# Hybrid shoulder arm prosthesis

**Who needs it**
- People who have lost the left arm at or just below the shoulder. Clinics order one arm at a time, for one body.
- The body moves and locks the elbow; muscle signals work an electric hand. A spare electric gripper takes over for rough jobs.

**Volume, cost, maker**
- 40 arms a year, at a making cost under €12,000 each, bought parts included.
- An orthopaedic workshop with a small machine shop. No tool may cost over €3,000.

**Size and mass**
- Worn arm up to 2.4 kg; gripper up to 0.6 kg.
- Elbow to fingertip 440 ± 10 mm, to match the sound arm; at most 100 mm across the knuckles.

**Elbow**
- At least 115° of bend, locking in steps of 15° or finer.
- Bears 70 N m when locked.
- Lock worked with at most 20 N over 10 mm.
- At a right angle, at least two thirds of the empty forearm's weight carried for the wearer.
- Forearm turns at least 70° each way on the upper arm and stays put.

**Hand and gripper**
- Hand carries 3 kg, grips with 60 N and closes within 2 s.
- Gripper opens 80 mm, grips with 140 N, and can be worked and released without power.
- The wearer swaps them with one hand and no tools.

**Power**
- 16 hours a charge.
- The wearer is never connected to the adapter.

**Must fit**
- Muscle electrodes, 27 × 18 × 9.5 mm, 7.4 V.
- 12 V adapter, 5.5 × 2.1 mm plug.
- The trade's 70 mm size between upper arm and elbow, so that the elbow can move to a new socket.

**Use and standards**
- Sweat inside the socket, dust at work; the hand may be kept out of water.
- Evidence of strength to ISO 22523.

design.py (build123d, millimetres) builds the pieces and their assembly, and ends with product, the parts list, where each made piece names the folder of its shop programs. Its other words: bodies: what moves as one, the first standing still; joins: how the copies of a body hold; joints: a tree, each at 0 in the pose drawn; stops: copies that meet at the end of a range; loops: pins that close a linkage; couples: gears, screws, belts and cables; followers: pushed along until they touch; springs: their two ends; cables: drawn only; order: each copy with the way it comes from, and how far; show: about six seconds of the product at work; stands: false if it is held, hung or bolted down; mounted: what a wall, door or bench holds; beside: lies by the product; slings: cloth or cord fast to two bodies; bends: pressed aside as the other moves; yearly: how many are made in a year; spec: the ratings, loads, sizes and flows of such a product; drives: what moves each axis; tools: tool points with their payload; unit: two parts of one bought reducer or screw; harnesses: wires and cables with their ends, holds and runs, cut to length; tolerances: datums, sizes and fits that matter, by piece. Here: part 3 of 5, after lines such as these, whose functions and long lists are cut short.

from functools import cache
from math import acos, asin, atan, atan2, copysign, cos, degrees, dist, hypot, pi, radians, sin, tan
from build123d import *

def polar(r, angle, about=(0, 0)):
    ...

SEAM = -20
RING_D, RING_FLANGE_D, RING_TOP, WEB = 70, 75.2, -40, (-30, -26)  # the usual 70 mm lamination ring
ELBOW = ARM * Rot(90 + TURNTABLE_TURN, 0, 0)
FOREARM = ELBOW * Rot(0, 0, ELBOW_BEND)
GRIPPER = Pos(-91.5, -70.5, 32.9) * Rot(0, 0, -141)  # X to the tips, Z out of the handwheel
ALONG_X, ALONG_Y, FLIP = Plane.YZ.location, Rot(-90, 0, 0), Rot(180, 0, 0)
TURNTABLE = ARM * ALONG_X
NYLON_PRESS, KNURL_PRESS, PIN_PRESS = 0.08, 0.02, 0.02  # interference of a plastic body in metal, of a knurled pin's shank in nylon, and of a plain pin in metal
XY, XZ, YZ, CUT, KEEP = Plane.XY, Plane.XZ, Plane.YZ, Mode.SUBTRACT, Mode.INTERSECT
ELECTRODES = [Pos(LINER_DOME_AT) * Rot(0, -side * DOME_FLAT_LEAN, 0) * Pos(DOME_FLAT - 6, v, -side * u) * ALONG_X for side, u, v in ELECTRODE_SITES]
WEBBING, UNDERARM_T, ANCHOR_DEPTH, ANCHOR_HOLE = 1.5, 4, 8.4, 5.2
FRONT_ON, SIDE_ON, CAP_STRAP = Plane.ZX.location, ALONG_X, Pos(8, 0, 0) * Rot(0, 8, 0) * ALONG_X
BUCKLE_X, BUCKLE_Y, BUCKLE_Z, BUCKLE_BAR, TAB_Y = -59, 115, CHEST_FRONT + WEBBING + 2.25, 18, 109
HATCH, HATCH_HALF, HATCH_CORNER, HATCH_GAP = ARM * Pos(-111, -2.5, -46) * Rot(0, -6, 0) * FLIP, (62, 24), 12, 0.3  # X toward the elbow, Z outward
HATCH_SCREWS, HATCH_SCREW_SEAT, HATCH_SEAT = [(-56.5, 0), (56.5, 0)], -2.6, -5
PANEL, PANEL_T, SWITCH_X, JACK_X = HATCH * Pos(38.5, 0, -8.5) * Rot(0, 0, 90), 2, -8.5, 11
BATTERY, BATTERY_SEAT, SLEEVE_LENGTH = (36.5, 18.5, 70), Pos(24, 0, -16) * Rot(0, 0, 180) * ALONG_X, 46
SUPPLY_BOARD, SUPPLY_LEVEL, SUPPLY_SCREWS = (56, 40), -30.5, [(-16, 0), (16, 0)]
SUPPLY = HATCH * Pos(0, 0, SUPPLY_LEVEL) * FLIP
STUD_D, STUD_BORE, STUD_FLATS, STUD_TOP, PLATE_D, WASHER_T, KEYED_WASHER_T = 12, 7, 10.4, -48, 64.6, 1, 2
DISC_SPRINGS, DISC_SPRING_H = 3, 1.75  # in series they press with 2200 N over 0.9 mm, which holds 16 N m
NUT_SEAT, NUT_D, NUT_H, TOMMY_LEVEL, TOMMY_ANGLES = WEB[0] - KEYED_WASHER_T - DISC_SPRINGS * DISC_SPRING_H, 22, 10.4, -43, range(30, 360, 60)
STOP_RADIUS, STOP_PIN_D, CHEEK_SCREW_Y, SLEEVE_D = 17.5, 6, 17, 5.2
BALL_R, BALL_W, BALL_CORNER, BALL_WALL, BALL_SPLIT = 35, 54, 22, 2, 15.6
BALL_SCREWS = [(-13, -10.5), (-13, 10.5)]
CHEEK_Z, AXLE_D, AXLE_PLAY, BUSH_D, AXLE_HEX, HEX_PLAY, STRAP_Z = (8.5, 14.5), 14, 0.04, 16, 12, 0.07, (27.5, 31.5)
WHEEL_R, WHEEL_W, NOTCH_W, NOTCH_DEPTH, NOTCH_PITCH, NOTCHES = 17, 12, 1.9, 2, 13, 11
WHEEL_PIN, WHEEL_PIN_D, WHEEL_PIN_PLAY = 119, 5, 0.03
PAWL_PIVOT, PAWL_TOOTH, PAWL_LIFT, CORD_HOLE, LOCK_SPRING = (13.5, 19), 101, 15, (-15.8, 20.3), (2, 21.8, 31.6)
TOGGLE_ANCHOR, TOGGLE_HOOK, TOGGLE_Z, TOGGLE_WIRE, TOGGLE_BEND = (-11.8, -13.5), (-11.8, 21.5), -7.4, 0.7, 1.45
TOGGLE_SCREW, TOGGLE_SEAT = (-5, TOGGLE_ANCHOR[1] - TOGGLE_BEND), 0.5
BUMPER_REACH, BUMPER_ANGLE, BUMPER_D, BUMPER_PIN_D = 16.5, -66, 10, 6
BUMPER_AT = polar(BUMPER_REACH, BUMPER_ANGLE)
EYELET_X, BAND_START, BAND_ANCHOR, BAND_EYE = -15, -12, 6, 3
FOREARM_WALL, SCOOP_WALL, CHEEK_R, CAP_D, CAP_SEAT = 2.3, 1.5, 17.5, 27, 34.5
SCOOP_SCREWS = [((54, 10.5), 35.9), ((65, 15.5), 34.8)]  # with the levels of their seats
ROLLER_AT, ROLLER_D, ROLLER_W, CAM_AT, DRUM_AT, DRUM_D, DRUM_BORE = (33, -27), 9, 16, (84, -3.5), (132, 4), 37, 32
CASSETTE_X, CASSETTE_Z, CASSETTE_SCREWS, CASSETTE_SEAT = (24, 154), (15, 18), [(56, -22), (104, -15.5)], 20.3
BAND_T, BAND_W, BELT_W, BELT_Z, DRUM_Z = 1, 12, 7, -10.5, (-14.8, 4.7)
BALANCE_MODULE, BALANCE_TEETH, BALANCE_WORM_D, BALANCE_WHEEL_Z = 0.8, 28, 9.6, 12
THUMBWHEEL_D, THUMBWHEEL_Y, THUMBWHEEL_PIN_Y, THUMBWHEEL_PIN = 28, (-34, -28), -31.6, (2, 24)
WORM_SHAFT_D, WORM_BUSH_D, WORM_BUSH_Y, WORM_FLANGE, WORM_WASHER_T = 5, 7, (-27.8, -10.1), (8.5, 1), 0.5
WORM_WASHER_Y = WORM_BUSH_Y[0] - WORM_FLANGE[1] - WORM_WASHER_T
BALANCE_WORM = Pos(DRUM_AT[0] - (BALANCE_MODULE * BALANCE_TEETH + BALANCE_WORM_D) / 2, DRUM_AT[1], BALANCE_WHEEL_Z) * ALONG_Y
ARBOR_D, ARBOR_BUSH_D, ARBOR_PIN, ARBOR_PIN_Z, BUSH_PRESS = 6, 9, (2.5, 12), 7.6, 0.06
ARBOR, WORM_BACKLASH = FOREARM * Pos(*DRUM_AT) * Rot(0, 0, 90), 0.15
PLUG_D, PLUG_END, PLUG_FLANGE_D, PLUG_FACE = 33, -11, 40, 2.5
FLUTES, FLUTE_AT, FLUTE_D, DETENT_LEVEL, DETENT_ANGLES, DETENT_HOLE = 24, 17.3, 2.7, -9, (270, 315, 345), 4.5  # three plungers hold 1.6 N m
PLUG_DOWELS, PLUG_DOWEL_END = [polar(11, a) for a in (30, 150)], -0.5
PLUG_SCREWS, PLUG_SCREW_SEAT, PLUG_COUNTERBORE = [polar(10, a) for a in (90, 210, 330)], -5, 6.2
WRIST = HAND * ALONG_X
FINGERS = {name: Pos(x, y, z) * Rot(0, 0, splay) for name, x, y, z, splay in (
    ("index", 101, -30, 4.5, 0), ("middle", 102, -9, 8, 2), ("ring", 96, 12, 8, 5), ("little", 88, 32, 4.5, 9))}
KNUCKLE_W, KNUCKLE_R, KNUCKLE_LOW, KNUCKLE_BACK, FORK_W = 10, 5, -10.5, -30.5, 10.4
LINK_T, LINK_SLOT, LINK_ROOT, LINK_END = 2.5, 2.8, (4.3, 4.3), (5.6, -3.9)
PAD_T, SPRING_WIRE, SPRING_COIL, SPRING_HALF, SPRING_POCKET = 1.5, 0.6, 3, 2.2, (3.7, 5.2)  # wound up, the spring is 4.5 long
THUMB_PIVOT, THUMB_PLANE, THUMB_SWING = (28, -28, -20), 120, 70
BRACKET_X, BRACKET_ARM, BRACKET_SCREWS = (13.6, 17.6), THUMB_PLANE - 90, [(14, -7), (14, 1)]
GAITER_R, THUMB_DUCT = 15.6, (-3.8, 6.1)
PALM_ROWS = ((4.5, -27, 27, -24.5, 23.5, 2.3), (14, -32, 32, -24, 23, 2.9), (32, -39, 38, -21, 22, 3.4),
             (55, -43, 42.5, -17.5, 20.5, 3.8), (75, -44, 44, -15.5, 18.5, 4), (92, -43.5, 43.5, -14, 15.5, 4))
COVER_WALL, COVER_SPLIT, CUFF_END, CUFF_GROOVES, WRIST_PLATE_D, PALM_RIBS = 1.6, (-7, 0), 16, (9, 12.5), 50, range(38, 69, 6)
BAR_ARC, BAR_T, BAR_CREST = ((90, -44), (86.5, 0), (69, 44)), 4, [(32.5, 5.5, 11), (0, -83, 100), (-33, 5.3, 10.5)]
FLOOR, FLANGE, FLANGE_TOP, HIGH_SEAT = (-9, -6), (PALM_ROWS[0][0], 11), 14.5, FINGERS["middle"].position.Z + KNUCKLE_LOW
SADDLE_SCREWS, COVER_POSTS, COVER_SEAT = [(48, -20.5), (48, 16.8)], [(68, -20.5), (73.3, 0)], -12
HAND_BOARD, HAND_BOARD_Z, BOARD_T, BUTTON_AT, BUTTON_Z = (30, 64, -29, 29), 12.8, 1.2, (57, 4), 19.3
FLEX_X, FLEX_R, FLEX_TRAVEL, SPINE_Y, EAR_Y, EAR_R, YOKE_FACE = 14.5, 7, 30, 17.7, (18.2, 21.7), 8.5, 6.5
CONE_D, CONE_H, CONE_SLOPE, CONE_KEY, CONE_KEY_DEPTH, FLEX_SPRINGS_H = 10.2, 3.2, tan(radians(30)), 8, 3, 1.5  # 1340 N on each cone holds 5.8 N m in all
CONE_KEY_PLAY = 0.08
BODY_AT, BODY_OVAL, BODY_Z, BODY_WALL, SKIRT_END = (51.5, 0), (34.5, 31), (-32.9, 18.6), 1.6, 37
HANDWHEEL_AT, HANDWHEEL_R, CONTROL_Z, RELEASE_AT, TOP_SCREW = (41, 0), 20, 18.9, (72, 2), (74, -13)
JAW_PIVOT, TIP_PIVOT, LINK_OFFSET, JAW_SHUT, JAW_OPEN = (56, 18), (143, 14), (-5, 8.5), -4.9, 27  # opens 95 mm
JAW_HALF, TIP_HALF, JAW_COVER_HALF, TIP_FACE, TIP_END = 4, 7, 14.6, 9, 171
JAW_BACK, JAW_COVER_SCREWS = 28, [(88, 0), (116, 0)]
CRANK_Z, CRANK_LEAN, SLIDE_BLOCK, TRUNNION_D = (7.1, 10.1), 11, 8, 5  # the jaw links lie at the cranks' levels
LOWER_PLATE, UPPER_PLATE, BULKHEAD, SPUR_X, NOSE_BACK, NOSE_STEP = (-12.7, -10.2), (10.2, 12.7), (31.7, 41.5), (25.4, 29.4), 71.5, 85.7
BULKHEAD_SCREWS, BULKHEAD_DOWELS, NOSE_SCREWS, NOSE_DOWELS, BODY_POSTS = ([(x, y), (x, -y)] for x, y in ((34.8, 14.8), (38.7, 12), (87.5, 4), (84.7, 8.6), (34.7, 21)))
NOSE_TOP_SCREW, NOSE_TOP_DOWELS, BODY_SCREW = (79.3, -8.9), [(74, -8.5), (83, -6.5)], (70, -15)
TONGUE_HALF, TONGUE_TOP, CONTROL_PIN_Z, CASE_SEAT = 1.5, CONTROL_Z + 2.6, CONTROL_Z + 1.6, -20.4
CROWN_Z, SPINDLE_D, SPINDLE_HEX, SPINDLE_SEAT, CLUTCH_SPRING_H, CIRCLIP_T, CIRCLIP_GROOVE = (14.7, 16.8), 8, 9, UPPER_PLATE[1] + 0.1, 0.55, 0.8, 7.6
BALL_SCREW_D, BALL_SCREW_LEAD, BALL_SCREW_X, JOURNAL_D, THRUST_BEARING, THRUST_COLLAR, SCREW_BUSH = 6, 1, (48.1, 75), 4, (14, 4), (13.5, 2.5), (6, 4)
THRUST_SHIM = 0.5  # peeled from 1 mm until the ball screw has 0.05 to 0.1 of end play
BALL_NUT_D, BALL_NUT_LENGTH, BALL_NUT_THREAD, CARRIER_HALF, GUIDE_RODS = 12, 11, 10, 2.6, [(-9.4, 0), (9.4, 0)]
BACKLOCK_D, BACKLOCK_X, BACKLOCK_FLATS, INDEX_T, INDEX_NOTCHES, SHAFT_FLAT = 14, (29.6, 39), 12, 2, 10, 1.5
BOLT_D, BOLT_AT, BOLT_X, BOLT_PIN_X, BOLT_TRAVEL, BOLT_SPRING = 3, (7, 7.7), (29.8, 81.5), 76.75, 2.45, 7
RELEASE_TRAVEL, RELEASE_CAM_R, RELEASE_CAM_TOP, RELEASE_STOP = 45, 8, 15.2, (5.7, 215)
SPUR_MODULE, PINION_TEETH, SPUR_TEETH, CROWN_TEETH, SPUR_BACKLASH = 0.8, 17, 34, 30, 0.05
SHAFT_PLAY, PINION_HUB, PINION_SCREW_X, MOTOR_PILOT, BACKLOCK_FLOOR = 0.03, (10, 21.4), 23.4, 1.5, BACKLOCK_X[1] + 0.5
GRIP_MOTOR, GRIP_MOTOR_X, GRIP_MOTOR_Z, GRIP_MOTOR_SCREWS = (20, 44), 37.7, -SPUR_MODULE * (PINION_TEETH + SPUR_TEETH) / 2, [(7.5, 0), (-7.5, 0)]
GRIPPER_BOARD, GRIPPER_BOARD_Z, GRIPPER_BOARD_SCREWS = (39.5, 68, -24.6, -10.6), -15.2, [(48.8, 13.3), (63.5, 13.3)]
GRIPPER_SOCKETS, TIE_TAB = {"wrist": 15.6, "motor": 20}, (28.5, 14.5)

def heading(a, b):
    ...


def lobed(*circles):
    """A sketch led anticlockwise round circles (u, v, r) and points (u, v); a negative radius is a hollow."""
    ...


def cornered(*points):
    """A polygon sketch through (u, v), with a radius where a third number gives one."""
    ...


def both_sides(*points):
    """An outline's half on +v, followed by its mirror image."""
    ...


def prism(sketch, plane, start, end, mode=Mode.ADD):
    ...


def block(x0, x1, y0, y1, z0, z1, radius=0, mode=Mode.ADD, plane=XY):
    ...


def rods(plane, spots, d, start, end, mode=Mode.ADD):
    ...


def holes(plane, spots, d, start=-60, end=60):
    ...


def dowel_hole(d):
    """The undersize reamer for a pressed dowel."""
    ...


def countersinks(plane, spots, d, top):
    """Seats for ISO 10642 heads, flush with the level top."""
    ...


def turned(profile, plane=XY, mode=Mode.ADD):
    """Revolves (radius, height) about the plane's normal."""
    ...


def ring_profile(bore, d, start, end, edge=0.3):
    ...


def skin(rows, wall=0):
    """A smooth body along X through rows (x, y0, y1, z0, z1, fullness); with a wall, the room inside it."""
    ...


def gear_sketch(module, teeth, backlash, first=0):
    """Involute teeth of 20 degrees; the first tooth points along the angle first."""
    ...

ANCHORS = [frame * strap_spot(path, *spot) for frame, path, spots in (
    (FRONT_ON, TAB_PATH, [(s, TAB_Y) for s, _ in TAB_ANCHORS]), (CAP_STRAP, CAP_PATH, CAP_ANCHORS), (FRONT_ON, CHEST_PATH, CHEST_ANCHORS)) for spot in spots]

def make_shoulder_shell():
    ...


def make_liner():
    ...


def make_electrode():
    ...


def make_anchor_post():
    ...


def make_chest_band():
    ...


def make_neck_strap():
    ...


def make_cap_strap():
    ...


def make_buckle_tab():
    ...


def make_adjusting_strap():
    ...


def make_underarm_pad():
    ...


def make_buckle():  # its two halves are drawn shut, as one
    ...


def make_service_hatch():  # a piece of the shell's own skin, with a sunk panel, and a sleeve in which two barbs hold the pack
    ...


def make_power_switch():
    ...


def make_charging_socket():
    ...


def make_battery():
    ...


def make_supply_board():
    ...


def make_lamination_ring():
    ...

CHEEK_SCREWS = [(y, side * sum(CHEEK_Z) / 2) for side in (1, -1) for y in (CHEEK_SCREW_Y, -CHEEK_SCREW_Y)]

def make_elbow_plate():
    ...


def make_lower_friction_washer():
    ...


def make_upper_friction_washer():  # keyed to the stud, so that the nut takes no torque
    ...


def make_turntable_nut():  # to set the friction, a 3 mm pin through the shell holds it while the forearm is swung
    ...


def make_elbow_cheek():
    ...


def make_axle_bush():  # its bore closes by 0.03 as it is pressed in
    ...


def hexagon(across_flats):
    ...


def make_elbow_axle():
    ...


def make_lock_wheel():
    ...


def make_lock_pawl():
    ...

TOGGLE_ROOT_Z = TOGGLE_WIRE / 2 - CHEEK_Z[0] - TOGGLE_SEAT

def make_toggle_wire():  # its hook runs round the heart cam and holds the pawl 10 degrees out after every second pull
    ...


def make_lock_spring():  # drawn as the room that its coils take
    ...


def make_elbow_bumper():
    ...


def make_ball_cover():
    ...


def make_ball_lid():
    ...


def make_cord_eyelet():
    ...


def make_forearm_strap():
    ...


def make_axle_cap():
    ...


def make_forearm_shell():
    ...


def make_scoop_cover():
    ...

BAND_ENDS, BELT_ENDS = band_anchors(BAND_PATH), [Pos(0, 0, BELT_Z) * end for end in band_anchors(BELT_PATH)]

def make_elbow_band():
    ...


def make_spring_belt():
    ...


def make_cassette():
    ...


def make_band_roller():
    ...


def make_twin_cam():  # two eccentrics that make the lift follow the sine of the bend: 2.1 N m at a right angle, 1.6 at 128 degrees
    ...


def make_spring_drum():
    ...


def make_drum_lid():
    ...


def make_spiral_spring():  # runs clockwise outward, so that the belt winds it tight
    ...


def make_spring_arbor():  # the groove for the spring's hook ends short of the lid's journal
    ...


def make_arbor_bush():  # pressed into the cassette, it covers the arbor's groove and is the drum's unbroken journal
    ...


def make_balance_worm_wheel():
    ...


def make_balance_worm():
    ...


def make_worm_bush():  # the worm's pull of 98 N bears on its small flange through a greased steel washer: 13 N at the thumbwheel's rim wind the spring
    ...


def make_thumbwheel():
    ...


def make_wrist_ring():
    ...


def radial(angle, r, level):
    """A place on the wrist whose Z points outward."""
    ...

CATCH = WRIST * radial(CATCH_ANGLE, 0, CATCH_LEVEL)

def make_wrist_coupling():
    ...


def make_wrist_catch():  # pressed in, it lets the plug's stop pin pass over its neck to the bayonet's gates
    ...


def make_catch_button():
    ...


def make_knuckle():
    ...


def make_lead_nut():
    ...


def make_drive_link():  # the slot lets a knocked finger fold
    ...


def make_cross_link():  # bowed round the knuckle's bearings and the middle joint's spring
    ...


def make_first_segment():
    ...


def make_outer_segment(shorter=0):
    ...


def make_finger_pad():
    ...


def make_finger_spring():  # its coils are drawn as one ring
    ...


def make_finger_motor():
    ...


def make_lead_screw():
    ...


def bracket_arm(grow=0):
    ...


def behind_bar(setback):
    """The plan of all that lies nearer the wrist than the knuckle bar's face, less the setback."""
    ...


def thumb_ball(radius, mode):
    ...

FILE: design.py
def make_wrist_cuff():
    with BuildPart() as heel:
        thumb_ball(GAITER_R + 1.7, Mode.ADD)
        block(THUMB_PIVOT[0] - 5, 60, -60, 60, -60, 60, mode=CUT)
    with BuildPart() as grooves:
        for x in CUFF_GROOVES:
            block(x - 0.5, x + 0.5, -60, 60, -60, 60)
        add(skin(PALM_ROWS, 0.5), mode=CUT)
    with BuildPart() as cuff:
        add(skin(PALM_ROWS))
        block(CUFF_END, 100, -60, 60, -60, 60, mode=CUT)
        add(grooves.part, mode=CUT)
        add(heel.part)
        prism(bracket_arm(1.7), YZ, BRACKET_X[0] - 1.7, CUFF_END)
        turned([(0, BRACKET_X[0] - 3.7), (5.7, BRACKET_X[0] - 3.7, 1.5), (5.7, CUFF_END), (0, CUFF_END)], Plane(Pos(0, *THUMB_PIVOT[1:]) * ALONG_X))
        add(skin(PALM_ROWS, COVER_WALL).split(YZ.offset(FLANGE[0] + 1.5)), mode=CUT)
        thumb_ball(GAITER_R + 0.3, CUT)
        prism(bracket_arm(0.3), YZ, BRACKET_X[0] - 0.3, 30, CUT)
        holes(YZ, [THUMB_PIVOT[1:]], 8.7, BRACKET_X[0] - 2.5, 30)
        block(0, FLANGE[1], -17.4, 17.4, FLOOR[0] - 0.4, FLANGE_TOP + 0.4, mode=CUT)  # the chassis passes through, to bear on the wrist plate
    return cuff.part


def cover_parting(shift):
    """All that lies on the palm's side of the seam, which runs low on the thumb side."""
    low, high = (z + shift for z in COVER_SPLIT)
    return cornered((-60, -40), (60, -40), (60, high), (10, high), (-10, low), (-60, low))


def hand_cover(setback, top=40):
    add(skin(PALM_ROWS))
    prism(behind_bar(setback), XY, -40, top, KEEP)
    block(0, CUFF_END + 0.2, -60, 60, -60, 60, mode=CUT)


def button_oval(grow=0):
    with BuildSketch() as oval:
        with Locations(BUTTON_AT):
            Ellipse(13 + grow, 8 + grow)
    return oval.sketch


def make_back_cover():
    with BuildPart() as cover:
        hand_cover(BAR_T + 0.2)
        prism(cover_parting(0.1), YZ, 0, 100, CUT)
        add(skin(PALM_ROWS, COVER_WALL), mode=CUT)
        prism(button_oval(1.2), XY, BUTTON_Z - 1.2, BUTTON_Z + 0.05)
        block(BUTTON_AT[0] - 14.5, BUTTON_AT[0], BUTTON_AT[1] - 9.5, BUTTON_AT[1] + 9.5, BUTTON_Z - 1.2, BUTTON_Z + 0.7, 6)
        prism(button_oval(0.2), XY, BUTTON_Z, 30, CUT)
        holes(XY, [BUTTON_AT], 8)
        thumb_ball(GAITER_R + 2, CUT)
        for spot, name in zip(COVER_POSTS, ("index", "middle")):
            seat = FINGERS[name].position.Z + KNUCKLE_LOW
            rods(XY, [spot], 5, seat, 18)
            holes(XY, [spot], 1.7, seat, 6)
    return cover.part


def make_palm_cover():
    with BuildPart() as lip:
        hand_cover(0, FLOOR[0] - 0.1)
        prism(behind_bar(BAR_T + 1), XY, -40, 0, CUT)
    with BuildPart() as ribs:
        for x in PALM_RIBS:
            prism(lobed((x, -3, 1.2), (x - 8, 27, 1.2)), XY, -40, 0)
        add(skin(PALM_ROWS, -0.7), mode=KEEP)
    with BuildPart() as cover:
        hand_cover(BAR_T + 0.2)
        prism(cover_parting(-0.1), YZ, 0, 100, KEEP)
        add(ribs.part)
        add(skin(PALM_ROWS, COVER_WALL), mode=CUT)
        add(lip.part)
        rods(XY, COVER_POSTS, 7.5, -15, FLOOR[0])
        holes(XY, COVER_POSTS, 2.4)
        holes(XY, COVER_POSTS, 4.8, -30, COVER_SEAT)
        prism(lobed((10, -52), (70, -52), (63, -32.5, 8.5), (53, -22.5, 9), (26, -28, 17.8)), XY, -40, 0, CUT)
    return cover.part


def make_programme_button():
    with BuildPart() as button:
        prism(button_oval(), XY, 0, 1)
    return button.part


# ================================================================ work gripper
JAW_LINK_PINS = [(x + LINK_OFFSET[0], y + LINK_OFFSET[1]) for x, y in (JAW_PIVOT, TIP_PIVOT)]
GRIP_MOTOR_AXIS, JAW_SIDES = Pos(0, 0, GRIP_MOTOR_Z) * ALONG_X, [GRIPPER, GRIPPER * FLIP]
SCREW_AXIS, PINION = GRIPPER * ALONG_X, GRIPPER * GRIP_MOTOR_AXIS * Rot(0, 0, 90 + 8 * 360 / PINION_TEETH)
TRUNNION_X, THRUST_FACE = JAW_PIVOT[0] - JAW_PIVOT[1] * tan(radians(CRANK_LEAN)), BALL_SCREW_X[1] + THRUST_COLLAR[1] + THRUST_BEARING[1] + THRUST_SHIM
CRANK = Pos(JAW_PIVOT) * Rot(0, 0, -90 - CRANK_LEAN)  # X runs out along the fork
BOLT_PIN, RELEASE_STOP_PIN, SCREW_TAIL = (BOLT_PIN_X, BOLT_AT[0]), polar(*RELEASE_STOP), BACKLOCK_X[1] - 4.5
FRAME_DOWELS = [*((*spot, LOWER_PLATE[0]) for spot in BULKHEAD_DOWELS + NOSE_DOWELS), *((*spot, UPPER_PLATE[1] - 6) for spot in BULKHEAD_DOWELS + NOSE_TOP_DOWELS)]


def pair(point):
    return [point, (point[0], -point[1])]


def d_section(grow=0):
    """The flatted shafts of motor, backlock and ball screw."""
    with BuildSketch() as section:
        Circle(JOURNAL_D / 2 + grow)
        split(bisect_by=YZ.offset(SHAFT_FLAT + grow), keep=Keep.BOTTOM)
    return section.sketch


def make_gripper_yoke():
    with BuildPart() as yoke:
        block(-EAR_Y[1], EAR_Y[1], -17, 17, PLUG_FACE, YOKE_FACE, 8, plane=YZ)
        for side in (Plane(ALONG_Y), Plane(FLIP * ALONG_Y)):
            prism(lobed((YOKE_FACE, EAR_R), (YOKE_FACE, -EAR_R), (FLEX_X, 0, EAR_R)), side, *EAR_Y)
            turned([(0, EAR_Y[0]), (CONE_D / 2, EAR_Y[0]), (CONE_D / 2, EAR_Y[1] - CONE_H), (CONE_D / 2 + CONE_SLOPE * CONE_H, EAR_Y[1]), (0, EAR_Y[1])],
                   Plane(side.location * Pos(FLEX_X, 0)), CUT)
        holes(YZ, [(0, 0)], SLEEVE_D)
        holes(YZ, PLUG_SCREWS, 3)
        holes(YZ, PLUG_DOWELS, dowel_hole(3))
    return yoke.part


def make_flexion_cone():  # keyed in the spine, and drawn into the yoke's ear by a screw over disc springs
    half, ear = (CONE_KEY - CONE_KEY_PLAY) / 2, EAR_Y[1] - EAR_Y[0]
    low = ear - CONE_H + 0.2
    with BuildPart() as cone:
        turned([(0, low), (CONE_D / 2 + CONE_SLOPE * 0.2, low), (CONE_D / 2 + CONE_SLOPE * CONE_H, ear), (0, ear)])
        block(-half, half, -half, half, -CONE_KEY_DEPTH, low, 2.1)
        holes(XY, [(0, 0)], 6.2)
    return cone.part


def make_flexion_washer():
    return make_tube(CONE_D, 2 * FLEX_R, EAR_Y[0] - SPINE_Y)


def make_gripper_spine():
    key = CONE_KEY / 2
    with BuildPart() as spine:
        prism(lobed((BULKHEAD[0], -FLEX_R), (BULKHEAD[0], FLEX_R), (FLEX_X, 0, FLEX_R)), XZ, -SPINE_Y, SPINE_Y)
        prism(cornered(*both_sides((BULKHEAD[0], 14.7, 2.1), (19.2, 14.7, 2.1), (19.2, 7.3), (0, 7.3))), XY, -10, 10, CUT)
        prism(cornered(*both_sides((UPPER_PLATE[0], SPINE_Y), (LOWER_PLATE[1], SPINE_Y), (LOWER_PLATE[1], 4.7, 2.1), (GRIP_MOTOR_Z + 5.2, 4.7, 2.1), (GRIP_MOTOR_Z + 2.5, 10.4, 1),
                                   (GRIP_MOTOR_Z - 5.6, 10.4, 4))), Plane.ZY, -BULKHEAD[1], -BULKHEAD[0])
        block(GRIP_MOTOR_X, 50, -12, 12, -40, LOWER_PLATE[1], mode=CUT)
        holes(YZ, [(0, 0)], BACKLOCK_D + 0.03, BULKHEAD[0], BACKLOCK_FLOOR)
        holes(YZ, [(0, 0)], SCREW_BUSH[0], BULKHEAD[0])
        holes(YZ, [BOLT_AT], BOLT_D + 0.1, BULKHEAD[0])
        holes(YZ, GUIDE_RODS, 3.03, BACKLOCK_X[1] - 1)
        holes(YZ, [(0, GRIP_MOTOR_Z)], 7, BULKHEAD[0])
        block(*BULKHEAD, -2.3, 2.3, -40, GRIP_MOTOR_Z, mode=CUT)  # drawn off its pilot, the motor drops out through this gate
        holes(Plane(GRIP_MOTOR_AXIS), GRIP_MOTOR_SCREWS, 2.2, BULKHEAD[0])
        countersinks(Plane(GRIP_MOTOR_AXIS * FLIP), GRIP_MOTOR_SCREWS, 2, -BULKHEAD[0])
        for side in (1, -1):
            holes(XY, BULKHEAD_SCREWS, 3, side * (UPPER_PLATE[0] - 8), side * UPPER_PLATE[0])
            holes(XY, BULKHEAD_DOWELS, dowel_hole(3), side * (UPPER_PLATE[1] - 6.6), side * UPPER_PLATE[0])
            block(FLEX_X - key, FLEX_X + key, -key, key, *sorted((side * (SPINE_Y - CONE_KEY_DEPTH), side * SPINE_Y)), 2.1, CUT, XZ)
        holes(XZ, [(FLEX_X, 0)], 6)
    return spine.part


def make_gripper_nose():
    with BuildPart() as nose:
        prism(cornered(*both_sides((93.5, 7.5, 7), (87, 11.6, 2), (NOSE_BACK, 11.6, 1))), XY, LOWER_PLATE[1], UPPER_PLATE[1])
        block(60, NOSE_STEP, -15, 15, *UPPER_PLATE, mode=CUT)
        for spots, d, end in (([(0, 0)], THRUST_BEARING[0] + 0.5, THRUST_FACE), ([(0, 0)], SCREW_BUSH[0], THRUST_FACE + SCREW_BUSH[1]),
                              ([BOLT_AT], BOLT_D + 0.1, BOLT_X[1] + BOLT_SPRING), (GUIDE_RODS, dowel_hole(3), 79.2)):
            holes(YZ, spots, d, NOSE_BACK, end)
        prism(lobed((60, BOLT_AT[0], 0.9), (BOLT_PIN_X + BOLT_TRAVEL + 0.3, BOLT_AT[0], 0.9)), XY, BOLT_AT[1], UPPER_PLATE[0], CUT)
        for side, screws, dowels in ((1, [NOSE_TOP_SCREW], NOSE_TOP_DOWELS), (-1, NOSE_SCREWS, NOSE_DOWELS)):
            holes(XY, screws, 3, side * (UPPER_PLATE[0] - 8), side * UPPER_PLATE[0])
            holes(XY, dowels, dowel_hole(3), side * (UPPER_PLATE[1] - 6.6), side * UPPER_PLATE[0])
    return nose.part


PLATE_FLANK = [(62, 25, 10), (50, 31, 3), (38.5, 20.5, 1)]


def make_upper_plate():
    with BuildPart() as plate:
        prism(cornered(*both_sides((NOSE_STEP - 0.2, 8.5, 4), (81, 14.5, 10), *PLATE_FLANK, (37, 17.9, 1), (BULKHEAD[0], 17.9, 2))), XY, 0, LINK_T)
        for spots, d in ((pair(JAW_PIVOT), 8), (pair(JAW_LINK_PINS[0]) + BULKHEAD_DOWELS + NOSE_TOP_DOWELS, 3.03), ([*BULKHEAD_SCREWS, NOSE_TOP_SCREW], 3.2),
                         ([HANDWHEEL_AT], SCREW_BUSH[0]), ([RELEASE_AT], 4), ([TOP_SCREW], 2.5)):
            holes(XY, spots, d)
        prism(lobed((BOLT_PIN_X - 0.3, BOLT_AT[0], 0.9), (BOLT_PIN_X + BOLT_TRAVEL, BOLT_AT[0], 0.9)), XY, 0, LINK_T, CUT)
        reach, first = RELEASE_STOP
        with BuildSketch():
            SlotArc(Edge.make_circle(reach, Plane(RELEASE_AT), first - RELEASE_TRAVEL + 1, first - 1), 2.25)
        extrude(amount=LINK_T, dir=(0, 0, 1), mode=CUT)
    return plate.part


def make_lower_plate():
    with BuildPart() as plate:
        prism(cornered(*both_sides((91.5, 7.5, 4), (85, 15, 6), *PLATE_FLANK, (36.7, 24, 2), (BULKHEAD[0], 24, 2.5))), XY, 0, LINK_T)
        block(20, GRIP_MOTOR_X + GRIP_MOTOR[1] + MOTOR_PILOT + 0.4, -6.9, 6.9, 0, LINK_T, 0.8, CUT)
        prism(Pos(TIE_TAB) * cornered(*both_sides((4, 1.5), (-1.5, 1.5), (-1.8, 2.3), (-3.3, 2.3))), XY, 0, LINK_T)
        for spots, d in ((pair(JAW_PIVOT), 8), (pair(JAW_LINK_PINS[0]), dowel_hole(3)), (BULKHEAD_DOWELS + NOSE_DOWELS, 3.03), (BULKHEAD_SCREWS + NOSE_SCREWS + BODY_POSTS, 3.2),
                         (GRIPPER_BOARD_SCREWS, 2), ([BODY_SCREW], 2.5)):
            holes(XY, spots, d)
    return plate.part


def make_jaw_bush():  # its bore closes by 0.03 as it is pressed in
    with BuildPart() as bush:
        turned(ring_profile(6.06, 8.03, 0, LINK_T, 0.2))
    return bush.part


def make_screw_bush(length=SCREW_BUSH[1]):
    with BuildPart() as bush:
        turned(ring_profile(JOURNAL_D + 0.03, SCREW_BUSH[0] + PIN_PRESS, 0, length, 0.2))
    return bush.part


def make_tail_bush():  # for the tails of the ball screw and the handwheel's spindle
    return make_screw_bush(BULKHEAD[1] - BACKLOCK_FLOOR)


def make_thrust_collar():  # backs a thrust bearing's washer over the needles' whole track
    with BuildPart() as collar:
        turned(ring_profile(0, THRUST_COLLAR[0], 0, THRUST_COLLAR[1], 0.2))
        holes(XY, [(0, 0)], JOURNAL_D + 0.01)
    return collar.part

def make_jaw_arm():  # its forked crank takes a slide block of the ball nut
    fork, reach = SLIDE_BLOCK / 2, JAW_PIVOT[1]
    outline = lobed((*JAW_PIVOT, 5.5), (66, 3.5, -10), (91.5, 9.6, -5.3), (99.5, 9.6, 1.8), (121.5, -11.5, -28.5), (*TIP_PIVOT, 4.5), (139.5, 26, -7),
                    (120, JAW_BACK - 10, 10), (80, JAW_BACK - 10, 10))
    crank = CRANK * lobed((0, 0, 4.8), (13, -7, 3), (20.3, -5.5, 1.2), (20.3, 5.5, 1.2), (13, 7, 3))
    with BuildPart() as arm:
        prism(outline, XY, -CRANK_Z[0], -JAW_HALF)
        prism(crank, XY, -CRANK_Z[0], -JAW_HALF, KEEP)
        prism(outline, XY, -JAW_HALF, JAW_HALF)
        prism(crank, XY, -CRANK_Z[1], -CRANK_Z[0])
        block(reach - fork - 0.6, 30, -fork, fork, -CRANK_Z[1], -CRANK_Z[0], 2.1, CUT, Plane(CRANK))
        rods(XY, [JAW_PIVOT], 9.6, JAW_HALF, CRANK_Z[1])
        holes(XY, [JAW_PIVOT], 6 - PIN_PRESS)
        holes(XY, [TIP_PIVOT], 4.03)
        holes(XZ, JAW_COVER_SCREWS, 2.5, -JAW_BACK, 6.5 - JAW_BACK)
    return arm.part


def make_jaw_link():  # a pair keeps each tip parallel
    with BuildPart() as link:
        prism(lobed((0, 0, 2.8), (dist(*JAW_LINK_PINS), 0, 2.8)), XY, 0, CRANK_Z[1] - CRANK_Z[0])
        holes(XY, [(0, 0), (dist(*JAW_LINK_PINS), 0)], 3.03)
    return link.part


def make_gripper_tip():
    with BuildPart() as tip:
        prism(lobed((*TIP_PIVOT, TIP_PIVOT[1] - TIP_FACE), (TIP_END, TIP_FACE), (TIP_END - 2, 10.8, 2), (152.5, 19, -4), (*JAW_LINK_PINS[1], 3)), XY, -TIP_HALF, TIP_HALF)
        block(120, TIP_PIVOT[0] + 5, 0, 40, -JAW_HALF - 0.1, JAW_HALF + 0.1, mode=CUT)
        holes(XY, [TIP_PIVOT], 4 - PIN_PRESS)
        holes(XY, [JAW_LINK_PINS[1]], 3)
    return tip.part


def make_tip_pad():
    with BuildPart() as pad:
        block(-11, 11, -6.5, 6.5, 0, PAD_T, 2)
    return pad.part


def make_jaw_cover():
    inner = JAW_COVER_HALF - 1.5
    with BuildPart() as cover:
        prism(cornered((43, 31, 1.5), (48, 24.3, 3), (63, 24.3, 5), (68, 20, 5), (78, 20, 6), (87, 14.8, 6), (95, 14.8, 3), (100, 10.4, 1.6), (119.5, 24.5, 30),
                       (139.5, 12.6, 2), (143.5, 15, 3), (155, 15, 1.5), (153, 23, 5), (128, 43, 5), (80, 38.5, 200)), XY, -JAW_COVER_HALF, JAW_COVER_HALF)
        fillet(cover.edges().filter_by(XY), 1.2)
        prism(cornered((30, 27.2), (30, 0), (160, 0), (160, 19.8), (152.2, 19.8), (151.5, 22.2), (127.5, 41.3, 3.5), (80.2, 36.9, 200)), XY, -inner, inner, CUT)
        rods(XZ, JAW_COVER_SCREWS, 7.5, -38.5, -JAW_BACK)
        rods(XZ, JAW_COVER_SCREWS[1:], 7.5, -41, -JAW_BACK)
        holes(XZ, JAW_COVER_SCREWS, 2.7)
        holes(XZ, JAW_COVER_SCREWS, 4.9, -60, -JAW_BACK - 2)
    return cover.part


def make_ball_screw():  # its ball track is not drawn
    with BuildPart() as screw:
        turned(ring_profile(0, BALL_SCREW_D, *BALL_SCREW_X, 0.2))
        turned(ring_profile(0, JOURNAL_D - 0.02, BACKLOCK_X[1], THRUST_FACE + SCREW_BUSH[1] - 0.3, 0.2))
        prism(d_section(), XY, SCREW_TAIL, BACKLOCK_X[1])
    return screw.part


def make_ball_nut():
    with BuildPart() as nut:
        turned(ring_profile(0, BALL_NUT_D, CARRIER_HALF, CARRIER_HALF + BALL_NUT_LENGTH))
        rods(XY, [(0, 0)], BALL_NUT_THREAD, 0.5 - CARRIER_HALF, CARRIER_HALF)
        holes(XY, [(0, 0)], BALL_SCREW_D + 0.04)
    return nut.part


def make_nut_carrier():  # two guide rods take the cranks' twist as a couple, 200 N each, so the ball nut has thrust alone
    with BuildPart() as carrier:
        prism(lobed((5, TIP_HALF), (-5, TIP_HALF), (*GUIDE_RODS[0], 2.8), (-5, -TIP_HALF), (5, -TIP_HALF), (*GUIDE_RODS[1], 2.8), (7, 5)), YZ, -CARRIER_HALF, CARRIER_HALF)
        rods(XY, [(0, 0)], TRUNNION_D - 0.03, -CRANK_Z[1], CRANK_Z[1])
        holes(YZ, GUIDE_RODS, 3.1)
        holes(YZ, [(0, 0)], BALL_NUT_THREAD)
    return carrier.part


def make_slide_block():
    half = SLIDE_BLOCK / 2 - 0.025
    with BuildPart() as slide:
        block(-half, half, -half, half, *CRANK_Z, 1.5)
        holes(XY, [(0, 0)], TRUNNION_D)
    return slide.part


def make_backlock():  # turns freely from the spur wheel, and locks the screw to its case against a load
    with BuildPart() as case:
        turned(ring_profile(7.04, BACKLOCK_D, *BACKLOCK_X, 0.2))
        for side in (1, -1):
            block(*sorted((side * BACKLOCK_FLATS / 2, side * 9)), -9, 9, BACKLOCK_X[0], BACKLOCK_X[0] + INDEX_T, mode=CUT)
    return case.part


def make_backlock_shaft():  # input and output are drawn as one
    with BuildPart() as shaft:
        rods(XY, [(0, 0)], 7, SPUR_X[1], BACKLOCK_X[1])
        prism(d_section(), XY, *SPUR_X)
        prism(d_section(SHAFT_PLAY / 2), XY, SCREW_TAIL - 0.2, BACKLOCK_X[1], CUT)
    return shaft.part


def make_index_disc():  # while the release bolt is in a notch, the backlock's case stands still
    with BuildPart() as disc:
        with BuildSketch():
            Circle(12.5)
            with PolarLocations(hypot(*BOLT_AT) + 2, INDEX_NOTCHES, heading((0, 0), BOLT_AT)):
                SlotCenterToCenter(4, BOLT_D + 0.3, mode=CUT)
        extrude(amount=INDEX_T)
        with BuildSketch():
            Circle(BACKLOCK_D / 2 + 0.05)
            Rectangle(BACKLOCK_FLATS + 0.1, 20, mode=KEEP)
        extrude(amount=INDEX_T, mode=CUT)
    return disc.part


def make_release_bolt():
    with BuildPart() as bolt:
        rods(XY, [(0, 0)], BOLT_D, *BOLT_X)
        holes(XZ, [(0, BOLT_PIN_X)], dowel_hole(1.5))
    return bolt.part


def make_bolt_spring():  # drawn as the room that its coils take
    return make_tube(2.1, 2.8, BOLT_SPRING)


def make_spur_wheel():
    with BuildPart() as gear:
        prism(gear_sketch(SPUR_MODULE, SPUR_TEETH, SPUR_BACKLASH), XY, *SPUR_X)
        prism(d_section(SHAFT_PLAY / 2), XY, *SPUR_X, CUT)
    return gear.part


def make_motor_pinion():  # slides onto the shaft: the flat drives it and a set screw keeps it there
    d, back = PINION_HUB
    with BuildPart() as gear:
        prism(gear_sketch(SPUR_MODULE, PINION_TEETH, SPUR_BACKLASH), XY, *SPUR_X)
        rods(XY, [(0, 0)], d, back, SPUR_X[0])
        prism(d_section(SHAFT_PLAY / 2), XY, back, SPUR_X[1], CUT)
        holes(YZ, [(0, PINION_SCREW_X)], 2.5, 0)
    return gear.part


def make_gripper_motor():
    with BuildPart() as motor:
        turned(ring_profile(0, GRIP_MOTOR[0], 0, GRIP_MOTOR[1]))
        rods(XY, [(0, 0)], 6.96, -MOTOR_PILOT, 0)
        holes(XY, [(0, 0)], 4.04, -MOTOR_PILOT, 6)
        holes(XY, GRIP_MOTOR_SCREWS, 2, 0, 5)
    return motor.part


def make_gripper_motor_shaft():
    with BuildPart() as shaft:
        turned(ring_profile(0, JOURNAL_D, PINION_HUB[1] - GRIP_MOTOR_X, 5.95))
        block(SHAFT_FLAT, 3, -2, 2, -20, SPUR_X[1] - GRIP_MOTOR_X, mode=CUT)
    return shaft.part


def make_crown_gear():  # turns on its spindle when the clutch slips; its teeth are short and thin, to clear the spur wheel's
    r, pitch_level = SPUR_MODULE * CROWN_TEETH / 2, SPUR_MODULE * SPUR_TEETH / 2
    with BuildPart() as gear:
        rods(XY, [(0, 0)], 2 * r + 1.6, *CROWN_Z)
        holes(XY, [(0, 0)], SPINDLE_D)
        tooth = Plane.ZY.offset(-r - 0.7) * cornered(*both_sides((pitch_level + 1.2, 0.85), (pitch_level - 0.55, 0.22)))
        with PolarLocations(0, CROWN_TEETH):
            add(Solid.extrude(tooth.face(), (-1, 0, 0)))
    return gear.part


def make_handwheel_spindle():  # runs in a bush of the upper plate, and in the top cover; its groove takes a DIN 471 ring 8
    r, tip, groove, clip, low = SPINDLE_D / 2 - 0.02, JOURNAL_D / 2 - 0.02, CIRCLIP_GROOVE / 2, CROWN_Z[0] - CLUTCH_SPRING_H, UPPER_PLATE[0]
    with BuildPart() as spindle:
        turned([(0, low + 0.2), (tip - 0.3, low + 0.2), (tip, low + 0.5), (tip, SPINDLE_SEAT), (r, SPINDLE_SEAT), (r, clip - 0.85), (groove, clip - 0.85), (groove, clip), (r, clip),
                (r, CROWN_Z[1]), (6, CROWN_Z[1]), (6, CONTROL_Z), (0, CONTROL_Z)])
        prism(hexagon(SPINDLE_HEX), XY, CONTROL_Z, CONTROL_Z + 3)
    return spindle.part


def make_handwheel():
    with BuildPart() as wheel:
        turned([(0, 0), (HANDWHEEL_R, 0), (HANDWHEEL_R, 4.2, 1.5), (0, 4.2)])
        holes(XY, [polar(HANDWHEEL_R - 1.5, 20 + 60 * k) for k in range(6)], 10, 1.5)
        prism(hexagon(SPINDLE_HEX + 0.3), XY, 0, 3.2, CUT)
    return wheel.part


def make_release_cam():  # its flat draws the bolt, and its round side then holds it drawn: the screw runs free and the jaws give
    low, high = UPPER_PLATE
    with BuildPart() as cam:
        turned([(0, low + 0.1), (1.78, low + 0.1), (1.98, low + 0.3), (1.98, high), (RELEASE_CAM_R, high), (RELEASE_CAM_R, RELEASE_CAM_TOP), (3.9, RELEASE_CAM_TOP),
                (3.9, BODY_Z[1] - BODY_WALL - 0.15), (3, BODY_Z[1] - BODY_WALL - 0.15), (3, TONGUE_TOP), (0, TONGUE_TOP)])
        for side in (1, -1):
            block(*sorted((side * TONGUE_HALF, side * 5)), -5, 5, CONTROL_Z, TONGUE_TOP, mode=CUT)
        block(BOLT_PIN_X - RELEASE_AT[0] - 0.76, 10, -10, 10, high, RELEASE_CAM_TOP, mode=CUT)
        holes(XY, [RELEASE_STOP_PIN], dowel_hole(2))
    return cam.part


def make_release_lever():
    with BuildPart() as lever:
        with BuildSketch(XY.offset(CONTROL_Z)) as crescent:
            with BuildLine():
                outer = ThreePointArc([polar(r, a, HANDWHEEL_AT) for r, a in ((35.5, -16), (33.5, 22), (27.5, 54))])
                inner = ThreePointArc([polar(24, a, HANDWHEEL_AT) for a in (54, 22, -16)])
                Line(outer @ 1, inner @ 0)
                Line(inner @ 1, outer @ 0)
            make_face()
            fillet(crescent.vertices().sort_by(Axis.Y)[2:], 1.6)
            fillet(crescent.vertices().sort_by(Axis.Y)[:2], 5)
        extrude(amount=3.4)
        prism(lobed(*((RELEASE_AT[0], RELEASE_AT[1] + y, TONGUE_HALF + 0.03) for y in (-2.6, 2.6))), XY, CONTROL_Z, TONGUE_TOP, CUT)
        holes(YZ, [(RELEASE_AT[1], CONTROL_PIN_Z)], 2, RELEASE_AT[0], 90)
    return lever.part


def body_cover(side):
    """One half of the oval case; its skirt is cut back where the jaws and the flexion joint come out."""
    for inset, mode in ((0, Mode.ADD), (BODY_WALL, CUT)):
        with BuildPart(mode=Mode.PRIVATE) as oval:
            with BuildSketch(XY.offset(BODY_Z[0] + inset)), Locations(BODY_AT):
                Ellipse(*(r - inset for r in BODY_OVAL))
            extrude(amount=BODY_Z[1] - BODY_Z[0] - 2 * inset)
            fillet(oval.edges().filter_by(GeomType.ELLIPSE), 4 - inset)
        add(oval.part, mode=mode)
    block(0, 100, -40, 40, *sorted((side * 0.1, side * 40)), mode=KEEP)
    block(SKIRT_END, 100, -40, 40, -JAW_COVER_HALF - 0.4, JAW_COVER_HALF + 0.4, mode=CUT)
    block(0, 26, -40, 40, -9, 9, mode=CUT)


def make_gripper_top_cover():
    with BuildPart() as hood:  # closes the neck between the spine's two knuckles
        rods(XZ, [(FLEX_X, 0)], 2 * FLEX_R, -7, 7)
        block(FLEX_X + 2.7, FLEX_X + 5, -7, 7, 0, 10.5)
        holes(XZ, [(FLEX_X, 0)], 2 * FLEX_R - 2.6)
        block(FLEX_X - 3.3, FLEX_X + 5, -7, 7, 4.2, 11, mode=KEEP)
    with BuildPart() as cover:
        body_cover(1)
        add(hood.part)
        rods(XY, BODY_POSTS, 5.8, LOWER_PLATE[1], BODY_Z[1] - 1.2)
        for x, y in BODY_POSTS:
            block(0, 4.2, -2.3, 2.3, 0.1, BODY_Z[1] - 1.5, plane=Plane(Pos(x, y) * Rot(0, 0, copysign(120, y))))
        holes(XY, BODY_POSTS, 2.2, LOWER_PLATE[1], 0)
        with BuildSketch(XY.offset(BODY_Z[1])):  # the shallow well round handwheel and lever
            with Locations(HANDWHEEL_AT):
                Circle(HANDWHEEL_R + 1)
            SlotArc(Edge.make_three_point_arc(*(polar(r, a, HANDWHEEL_AT) for r, a in ((29.5, -6), (27.5, 20), (22, 48)))), 15)
        extrude(amount=0.4, dir=(0, 0, -1), mode=CUT)
        rods(XY, [TOP_SCREW], 5.8, UPPER_PLATE[1], BODY_Z[1] - 1.2)
        for spot, d in ((HANDWHEEL_AT, 12.3), (RELEASE_AT, 6.3), (TOP_SCREW, 2.7)):
            holes(XY, [spot], d, UPPER_PLATE[0])
    return cover.part


def make_gripper_bottom_cover():
    with BuildPart() as cover:
        body_cover(-1)
        for spots, post, head, d in ((BODY_POSTS, 8.8, 5.9, 3.2), ([BODY_SCREW], 7, 4.9, 2.7)):
            rods(XY, spots, post, BODY_Z[0] + 1.4, CASE_SEAT + 1.3)
            rods(XY, spots, 5.8, BODY_Z[0] + 1.4, LOWER_PLATE[0])
            holes(XY, spots, d)
            holes(XY, spots, head, BODY_Z[0], CASE_SEAT)
    return cover.part


def make_board_spacer():
    return make_tube(2.2, 4, LOWER_PLATE[0] - GRIPPER_BOARD_Z)


def make_gripper_board():
    with BuildPart() as board:
        block(*GRIPPER_BOARD, 0, BOARD_T)
        holes(Plane(FLIP), GRIPPER_BOARD_SCREWS, 2.2)
    return board.part


# ================================================================ standard parts
def key_socket(across_flats, floor, top):
    prism(cornered(*(polar(across_flats / 3 ** 0.5, 60 * k) for k in range(6))), XY, floor, top, CUT)


def shank(d, length):
    return [(0, -length), (0.38 * d, -length), (d / 2, 0.12 * d - length)]


@cache
def make_cap_screw(d, length):  # ISO 4762
    head, key = {2: (3.8, 1.5), 2.5: (4.5, 2), 3: (5.5, 2.5), 4: (7, 3)}[d]
    with BuildPart() as screw:
        turned([*shank(d, length), (d / 2, 0), (head / 2, 0), (head / 2, 0.9 * d), (head / 2 - 0.08 * d, d), (0, d)])
        key_socket(key, 0.45 * d, d)
    return screw.part


@cache
def make_sunk_screw(d, length):  # ISO 10642
    with BuildPart() as screw:
        turned([*shank(d, length), (d / 2, -0.62 * d), (1.12 * d, 0), (0, 0)])
        key_socket({2: 1.3, 2.5: 1.5, 3: 2, 4: 2.5, 5: 3}[d], -0.44 * d, 0)
    return screw.part


@cache
def make_button_screw(d, length):  # ISO 7380
    with BuildPart() as screw:
        turned([*shank(d, length), (d / 2, 0), (0.95 * d, 0), (0.95 * d, 0.1 * d), (0.62 * d, 0.55 * d, 0.45 * d), (0, 0.55 * d)])
        key_socket({2.5: 1.5, 3: 2, 4: 2.5}[d], 0.22 * d, d)
    return screw.part


@cache
def make_tapping_screw(d, length):
    with BuildPart() as screw:
        turned([(0, -length), (0.1 * d, -length), (d / 2, 0.8 * d - length), (d / 2, 0), (0.95 * d, 0), (0.95 * d, 0.83 * d, 0.4 * d), (0, 0.83 * d)])
        for a, b in ((0.45 * d, 0.1 * d), (0.1 * d, 0.45 * d)):
            block(-a, a, -b, b, 0.38 * d, d, mode=CUT)
    return screw.part


@cache
def make_set_screw(d, length):  # ISO 4026
    with BuildPart() as screw:
        turned([*shank(d, length), (d / 2, 0), (0, 0)])
        key_socket(d / 2, -0.39 * length, 0)
    return screw.part


def make_shoulder_screw(d, shoulder, length):
    head, top = d - 0.1, 0.3 * d
    with BuildPart() as screw:
        turned([*shank(d, shoulder + length), (d / 2, -shoulder), (d / 2 + 0.5, -shoulder), (d / 2 + 0.5, 0), (head, 0), (head, top - 0.4), (head - 0.4, top), (0, top)])
        key_socket(d / 2, -1, top)
    return screw.part


def make_low_screw(d, length):
    with BuildPart() as screw:
        turned([*shank(d, length), (d / 2, 0), (5, 0), (5, 1.2), (4.7, 1.5), (0, 1.5)])
        key_socket(d / 2, -1, 1.5)
    return screw.part


def make_clevis_pin(d, grip):
    """Its groove takes a DIN 6799 washer 2.3."""
    r = d / 2 - 0.015
    with BuildPart() as pin:
        turned([(0, -1), (2.5, -1), (2.5, 0), (r, 0), (r, grip), (1.15, grip), (1.15, grip + 0.65), (r, grip + 0.65), (r, grip + 1.5), (r - 0.3, grip + 1.8), (0, grip + 1.8)])
    return pin.part


def make_retaining_washer():  # DIN 6799 2.3
    with BuildPart() as washer:
        rods(XY, [(0, 0)], 6, 0, 0.6)
        holes(XY, [(0, 0)], 2.3)
        prism(cornered(*both_sides((0, 0.97), (0.7, 0.97), (3, 1.6))), XY, 0, 0.6, CUT)
    return washer.part


def make_circlip():  # DIN 471 8
    with BuildPart() as clip:
        rods(XY, [(-0.3, 0)], CIRCLIP_GROOVE + 2.4, 0, CIRCLIP_T)
        block(3, 7, -2.9, 2.9, 0, CIRCLIP_T, 1)
        holes(XY, [(0, 0)], CIRCLIP_GROOVE)
        holes(XY, pair((5.6, 1.6)), 1.2)
        block(0, 8, -0.4, 0.4, 0, CIRCLIP_T, mode=CUT)
    return clip.part


def make_disc_spring(bore, d, t, height):  # DIN 2093, as fitted
    with BuildPart() as spring:
        turned([(d / 2, 0), (d / 2, t), (d / 2 - t / 3, t), (bore / 2 + t / 3, height), (bore / 2, height), (bore / 2, height - t), (bore / 2 + t / 3, height - t), (d / 2 - t / 3, 0)])
    return spring.part


def make_o_ring(bore, cord):
    with BuildPart() as ring:
        Torus((bore + cord) / 2, cord / 2)
    return ring.part


def make_nut(d, across_flats, height):  # ISO 4035
    with BuildPart() as nut:
        prism(cornered(*(polar(across_flats / 3 ** 0.5, 60 * k) for k in range(6))), XY, 0, height)
        turned(ring_profile(0, 1.16 * across_flats, 0, height, 0.08 * across_flats), mode=KEEP)
        holes(XY, [(0, 0)], d)
    return nut.part


@cache
def make_pin(d, length):  # ISO 2338; the knurls of knurled pins are not drawn
    with BuildPart() as pin:
        turned(ring_profile(0, d, 0, length, min(d, 2 * length) / 10))
    return pin.part


def make_dowel(d, length):  # ISO 8734, m6
    return make_pin(d + 0.01, length)


def make_insert(d, length):
    with BuildPart() as insert:
        rods(XY, [(0, 0)], d + 1, -length, 0)
        holes(XY, [(0, 0)], d)
    return insert.part


@cache
def make_tube(bore, d, length):
    """A washer, bearing ring or coil spring."""
    with BuildPart() as tube:
        rods(XY, [(0, 0)], d, 0, length)
        holes(XY, [(0, 0)], bore)
    return tube.part


def make_plunger_body(d, length, ball):
    """A ball plunger's sleeve, its mouth on z = 0."""
    with BuildPart() as body:
        turned(ring_profile(0, d, 0, length, 0.2))
        holes(XY, [(0, 0)], ball + 0.04, 0, length - 0.5)
    return body.part


def make_ball(d):
    with BuildPart() as ball:
        Sphere(d / 2)
    return ball.part


# ================================================================ assembly
if __name__ == "__main__":
    knuckle, first_segment, outer_segment, finger_pad, finger_spring = make_knuckle(), make_first_segment(), make_outer_segment(), make_finger_pad(), make_finger_spring()
    finger_motor, lead_screw, lead_nut, drive_link, cross_link = make_finger_motor(), make_lead_screw(), make_lead_nut(), make_drive_link(), make_cross_link()
    assembly = Compound(children=[
        Location() * make_shoulder_shell(),  # Shoulder shell-1
        Location() * make_liner(),  # Liner-1
        *[place * make_electrode() for place in ELECTRODES],  # Electrode
        FRONT_ON * make_chest_band(),  # Chest band-1
        FRONT_ON * make_underarm_pad(),  # Underarm pad-1
        SIDE_ON * make_neck_strap(),  # Neck strap-1
        CAP_STRAP * make_cap_strap(),  # Cap strap-1
        Pos(0, TAB_Y, 0) * FRONT_ON * make_buckle_tab(),  # Buckle tab-1
        Pos(0, BUCKLE_Y, 0) * FRONT_ON * make_adjusting_strap(),  # Adjusting strap-1
        Pos(BUCKLE_X, BUCKLE_Y, BUCKLE_Z) * make_buckle(),  # Buckle-1
        *[anchor * make_anchor_post() for anchor in ANCHORS],  # Anchor post
        *[anchor * Pos(0, 0, WEBBING / 2) * make_tube(4.3, 12, 1) for anchor in ANCHORS],  # Anchor washer
        *[anchor * Pos(0, 0, WEBBING / 2 + 1) * make_button_screw(4, 8) for anchor in ANCHORS],  # Anchor screw
        Location() * make_service_hatch(),  # Service hatch-1
        *[HATCH * Pos(*spot, HATCH_SEAT) * make_insert(3, 4) for spot in HATCH_SCREWS],  # Hatch insert
        *[HATCH * Pos(*spot, HATCH_SCREW_SEAT) * make_button_screw(3, 6) for spot in HATCH_SCREWS],  # Hatch screw
        PANEL * Pos(SWITCH_X, 0, PANEL_T) * make_power_switch(),  # Power switch-1
        PANEL * Pos(JACK_X, 0, PANEL_T) * make_charging_socket(),  # Charging socket-1
        PANEL * Pos(JACK_X, 0, -4) * make_nut(8, 13, 4),  # Charging socket nut-1
        HATCH * BATTERY_SEAT * make_battery(),  # Battery-1
        SUPPLY * make_supply_board(),  # Supply board-1
        *[SUPPLY * Pos(*spot) * make_insert(2, 3) for spot in SUPPLY_SCREWS],  # Supply board insert
        *[SUPPLY * Pos(*spot, 1.6) * make_cap_screw(2, 4) for spot in SUPPLY_SCREWS],  # Supply board screw
        TURNTABLE * make_lamination_ring(),  # Lamination ring-1
        TURNTABLE * Pos(0, 0, WEB[1]) * make_lower_friction_washer(),  # Lower friction washer-1
        ELBOW * ALONG_X * Pos(0, 0, WEB[0]) * FLIP * make_upper_friction_washer(),  # Upper friction washer-1
        *[TURNTABLE * Pos(0, 0, WEB[0] - KEYED_WASHER_T - DISC_SPRING_H * (k + k % 2)) * Rot(180 * (k + 1), 0, 0) * make_disc_spring(12.2, 25, 1.5, DISC_SPRING_H) for k in range(DISC_SPRINGS)],  # Disc spring
        ELBOW * ALONG_X * make_turntable_nut(),  # Turntable nut-1
        ELBOW * ALONG_X * radial(0, STUD_D / 2 + 5, TOMMY_LEVEL - 2) * make_set_screw(3, 5),  # Nut brake screw-1
        ELBOW * ALONG_X * make_elbow_plate(),  # Elbow plate-1
        ELBOW * Pos(SEAM - 10, -STOP_RADIUS) * ALONG_X * make_dowel(STOP_PIN_D, 10),  # Turntable stop pin-1
        *[ELBOW * Pos(WEB[1] + WASHER_T + 0.2, *spot) * ALONG_X * FLIP * make_sunk_screw(4, 12) for spot in CHEEK_SCREWS],  # Cheek screw
        *[ELBOW * Pos(0, 0, z) * make_elbow_cheek() for z in (CHEEK_Z[0], -CHEEK_Z[1])],  # Elbow cheek
        *[ELBOW * side * make_axle_bush() for side in (Location(), FLIP)],  # Axle bush
        ELBOW * Pos(SEAM, 0, CHEEK_Z[0]) * make_tube(2.8, SLEEVE_D, 6),  # Cable sleeve-1
        ELBOW * make_lock_pawl(),  # Lock pawl-1
        ELBOW * Pos(*PAWL_PIVOT, -14) * make_pin(6, 28),  # Pawl pin-1
        ELBOW * Pos(*LOCK_SPRING[:2]) * ALONG_Y * make_lock_spring(),  # Lock spring-1
        ELBOW * make_toggle_wire(),  # Toggle wire-1
        ELBOW * Pos(*TOGGLE_SCREW, TOGGLE_ROOT_Z + TOGGLE_WIRE / 2) * make_cap_screw(2, 6),  # Toggle screw-1
        ELBOW * Pos(*BUMPER_AT, -14) * make_dowel(BUMPER_PIN_D, 28),  # Bumper pin-1
        ELBOW * Pos(*BUMPER_AT, -WHEEL_W / 2) * make_elbow_bumper(),  # Elbow bumper-1
        ELBOW * make_ball_cover(),  # Ball cover-1
        ELBOW * make_ball_lid(),  # Ball lid-1
        *[ELBOW * side * Pos(*spot, BALL_W / 2) * make_sunk_screw(3, 16) for side in (Location(), FLIP) for spot in BALL_SCREWS],  # Elbow cover screw
        ELBOW * Pos(EYELET_X, BALL_R) * ALONG_Y * make_cord_eyelet(),  # Cord eyelet-1
        FOREARM * make_elbow_axle(),  # Elbow axle-1
        FOREARM * make_lock_wheel(),  # Lock wheel-1
        FOREARM * Rot(0, 0, WHEEL_PIN) * Pos(-10.5, 0) * ALONG_X * make_dowel(WHEEL_PIN_D, 24),  # Wheel pin-1
        *[FOREARM * Pos(0, 0, z) * make_forearm_strap() for z in (STRAP_Z[0], -STRAP_Z[1])],  # Forearm strap
        FOREARM * make_forearm_shell(),  # Forearm shell-1
        FOREARM * make_scoop_cover(),  # Scoop cover-1
        *[FOREARM * Pos(*spot, seat) * make_tapping_screw(2.2, 6.5) for spot, seat in SCOOP_SCREWS],  # Scoop screw
        *[FOREARM * side * make_axle_cap() for side in (Location(), FLIP)],  # Axle cap
        *[FOREARM * side * Pos(0, 0, CAP_SEAT + 3.3) * make_sunk_screw(5, 16) for side in (Location(), FLIP)],  # Axle screw
        FOREARM * make_cassette(),  # Cassette-1
        *[FOREARM * Pos(*spot, CASSETTE_SEAT) * make_tapping_screw(2.9, 9.5) for spot in CASSETTE_SCREWS],  # Cassette screw
        FOREARM * Pos(*ROLLER_AT) * make_band_roller(),  # Band roller-1
        FOREARM * Pos(*ROLLER_AT, -17.5) * make_pin(3, 35),  # Roller pin-1
        FOREARM * Pos(*CAM_AT) * make_twin_cam(),  # Twin cam-1
        FOREARM * Pos(*CAM_AT, -17.5) * make_pin(5, 35),  # Cam pin-1
        FOREARM * Pos(*DRUM_AT) * make_spring_drum(),  # Spring drum-1
        FOREARM * Pos(*DRUM_AT, DRUM_Z[1] - 1.5) * make_drum_lid(),  # Drum lid-1
        ARBOR * Pos(0, 0, DRUM_Z[0] + 1.7) * make_spiral_spring(),  # Spiral spring-1
        ARBOR * make_spring_arbor(),  # Spring arbor-1
        ARBOR * Pos(0, 0, BALANCE_WHEEL_Z) * make_balance_worm_wheel(),  # Balance worm wheel-1
        ARBOR * Pos(-ARBOR_PIN[1] / 2, 0, ARBOR_PIN_Z) * ALONG_X * make_dowel(*ARBOR_PIN),  # Arbor pin-1
        ARBOR * make_arbor_bush(),  # Arbor bush-1
        FOREARM * BALANCE_WORM * make_worm_bush(),  # Worm bush-1
        FOREARM * BALANCE_WORM * Pos(0, 0, WORM_WASHER_Y) * make_tube(WORM_SHAFT_D, 10, WORM_WASHER_T),  # Worm washer-1
        FOREARM * BALANCE_WORM * make_balance_worm(),  # Balance worm-1
        FOREARM * BALANCE_WORM * make_thumbwheel(),  # Thumbwheel-1
        FOREARM * BALANCE_WORM * Pos(-THUMBWHEEL_PIN[1] / 2, 0, THUMBWHEEL_PIN_Y) * ALONG_X * make_pin(*THUMBWHEEL_PIN),  # Thumbwheel pin-1
        FOREARM * make_elbow_band(),  # Elbow band-1
        FOREARM * Pos(0, 0, BELT_Z) * make_spring_belt(),  # Spring belt-1
        *[FOREARM * end * Pos(0, 0, -BAND_T - sunk) * make_insert(3, 4) for end, sunk in zip((*BAND_ENDS, BELT_ENDS[0]), (0, 0.2, 0.2))],  # Band insert
        *[FOREARM * end * make_tube(3.2, 7, 0.5) for end in (*BAND_ENDS, BELT_ENDS[0])],  # Band washer
        *[FOREARM * end * Pos(0, 0, 0.5) * make_button_screw(3, 5) for end in (*BAND_ENDS, BELT_ENDS[0])],  # Band screw
        FOREARM * BELT_ENDS[1] * make_tube(2.7, 6, 0.5),  # Drum washer-1
        FOREARM * BELT_ENDS[1] * Pos(0, 0, 0.5) * make_button_screw(2.5, 4),  # Drum screw-1
        WRIST * make_wrist_ring(),  # Wrist ring-1
        WRIST * make_wrist_coupling(),  # Wrist coupling-1
        *[WRIST * radial(angle, PLUG_D / 2 + 0.25, DETENT_LEVEL) * make_plunger_body(4, 9, 2.5) for angle in DETENT_ANGLES],  # Wrist plunger
        *[WRIST * radial(angle, FLUTE_AT - 0.1, DETENT_LEVEL) * make_ball(2.5) for angle in DETENT_ANGLES],  # Wrist plunger ball
        CATCH * make_wrist_catch(),  # Wrist catch-1

        CATCH * make_catch_button(),  # Catch button-1
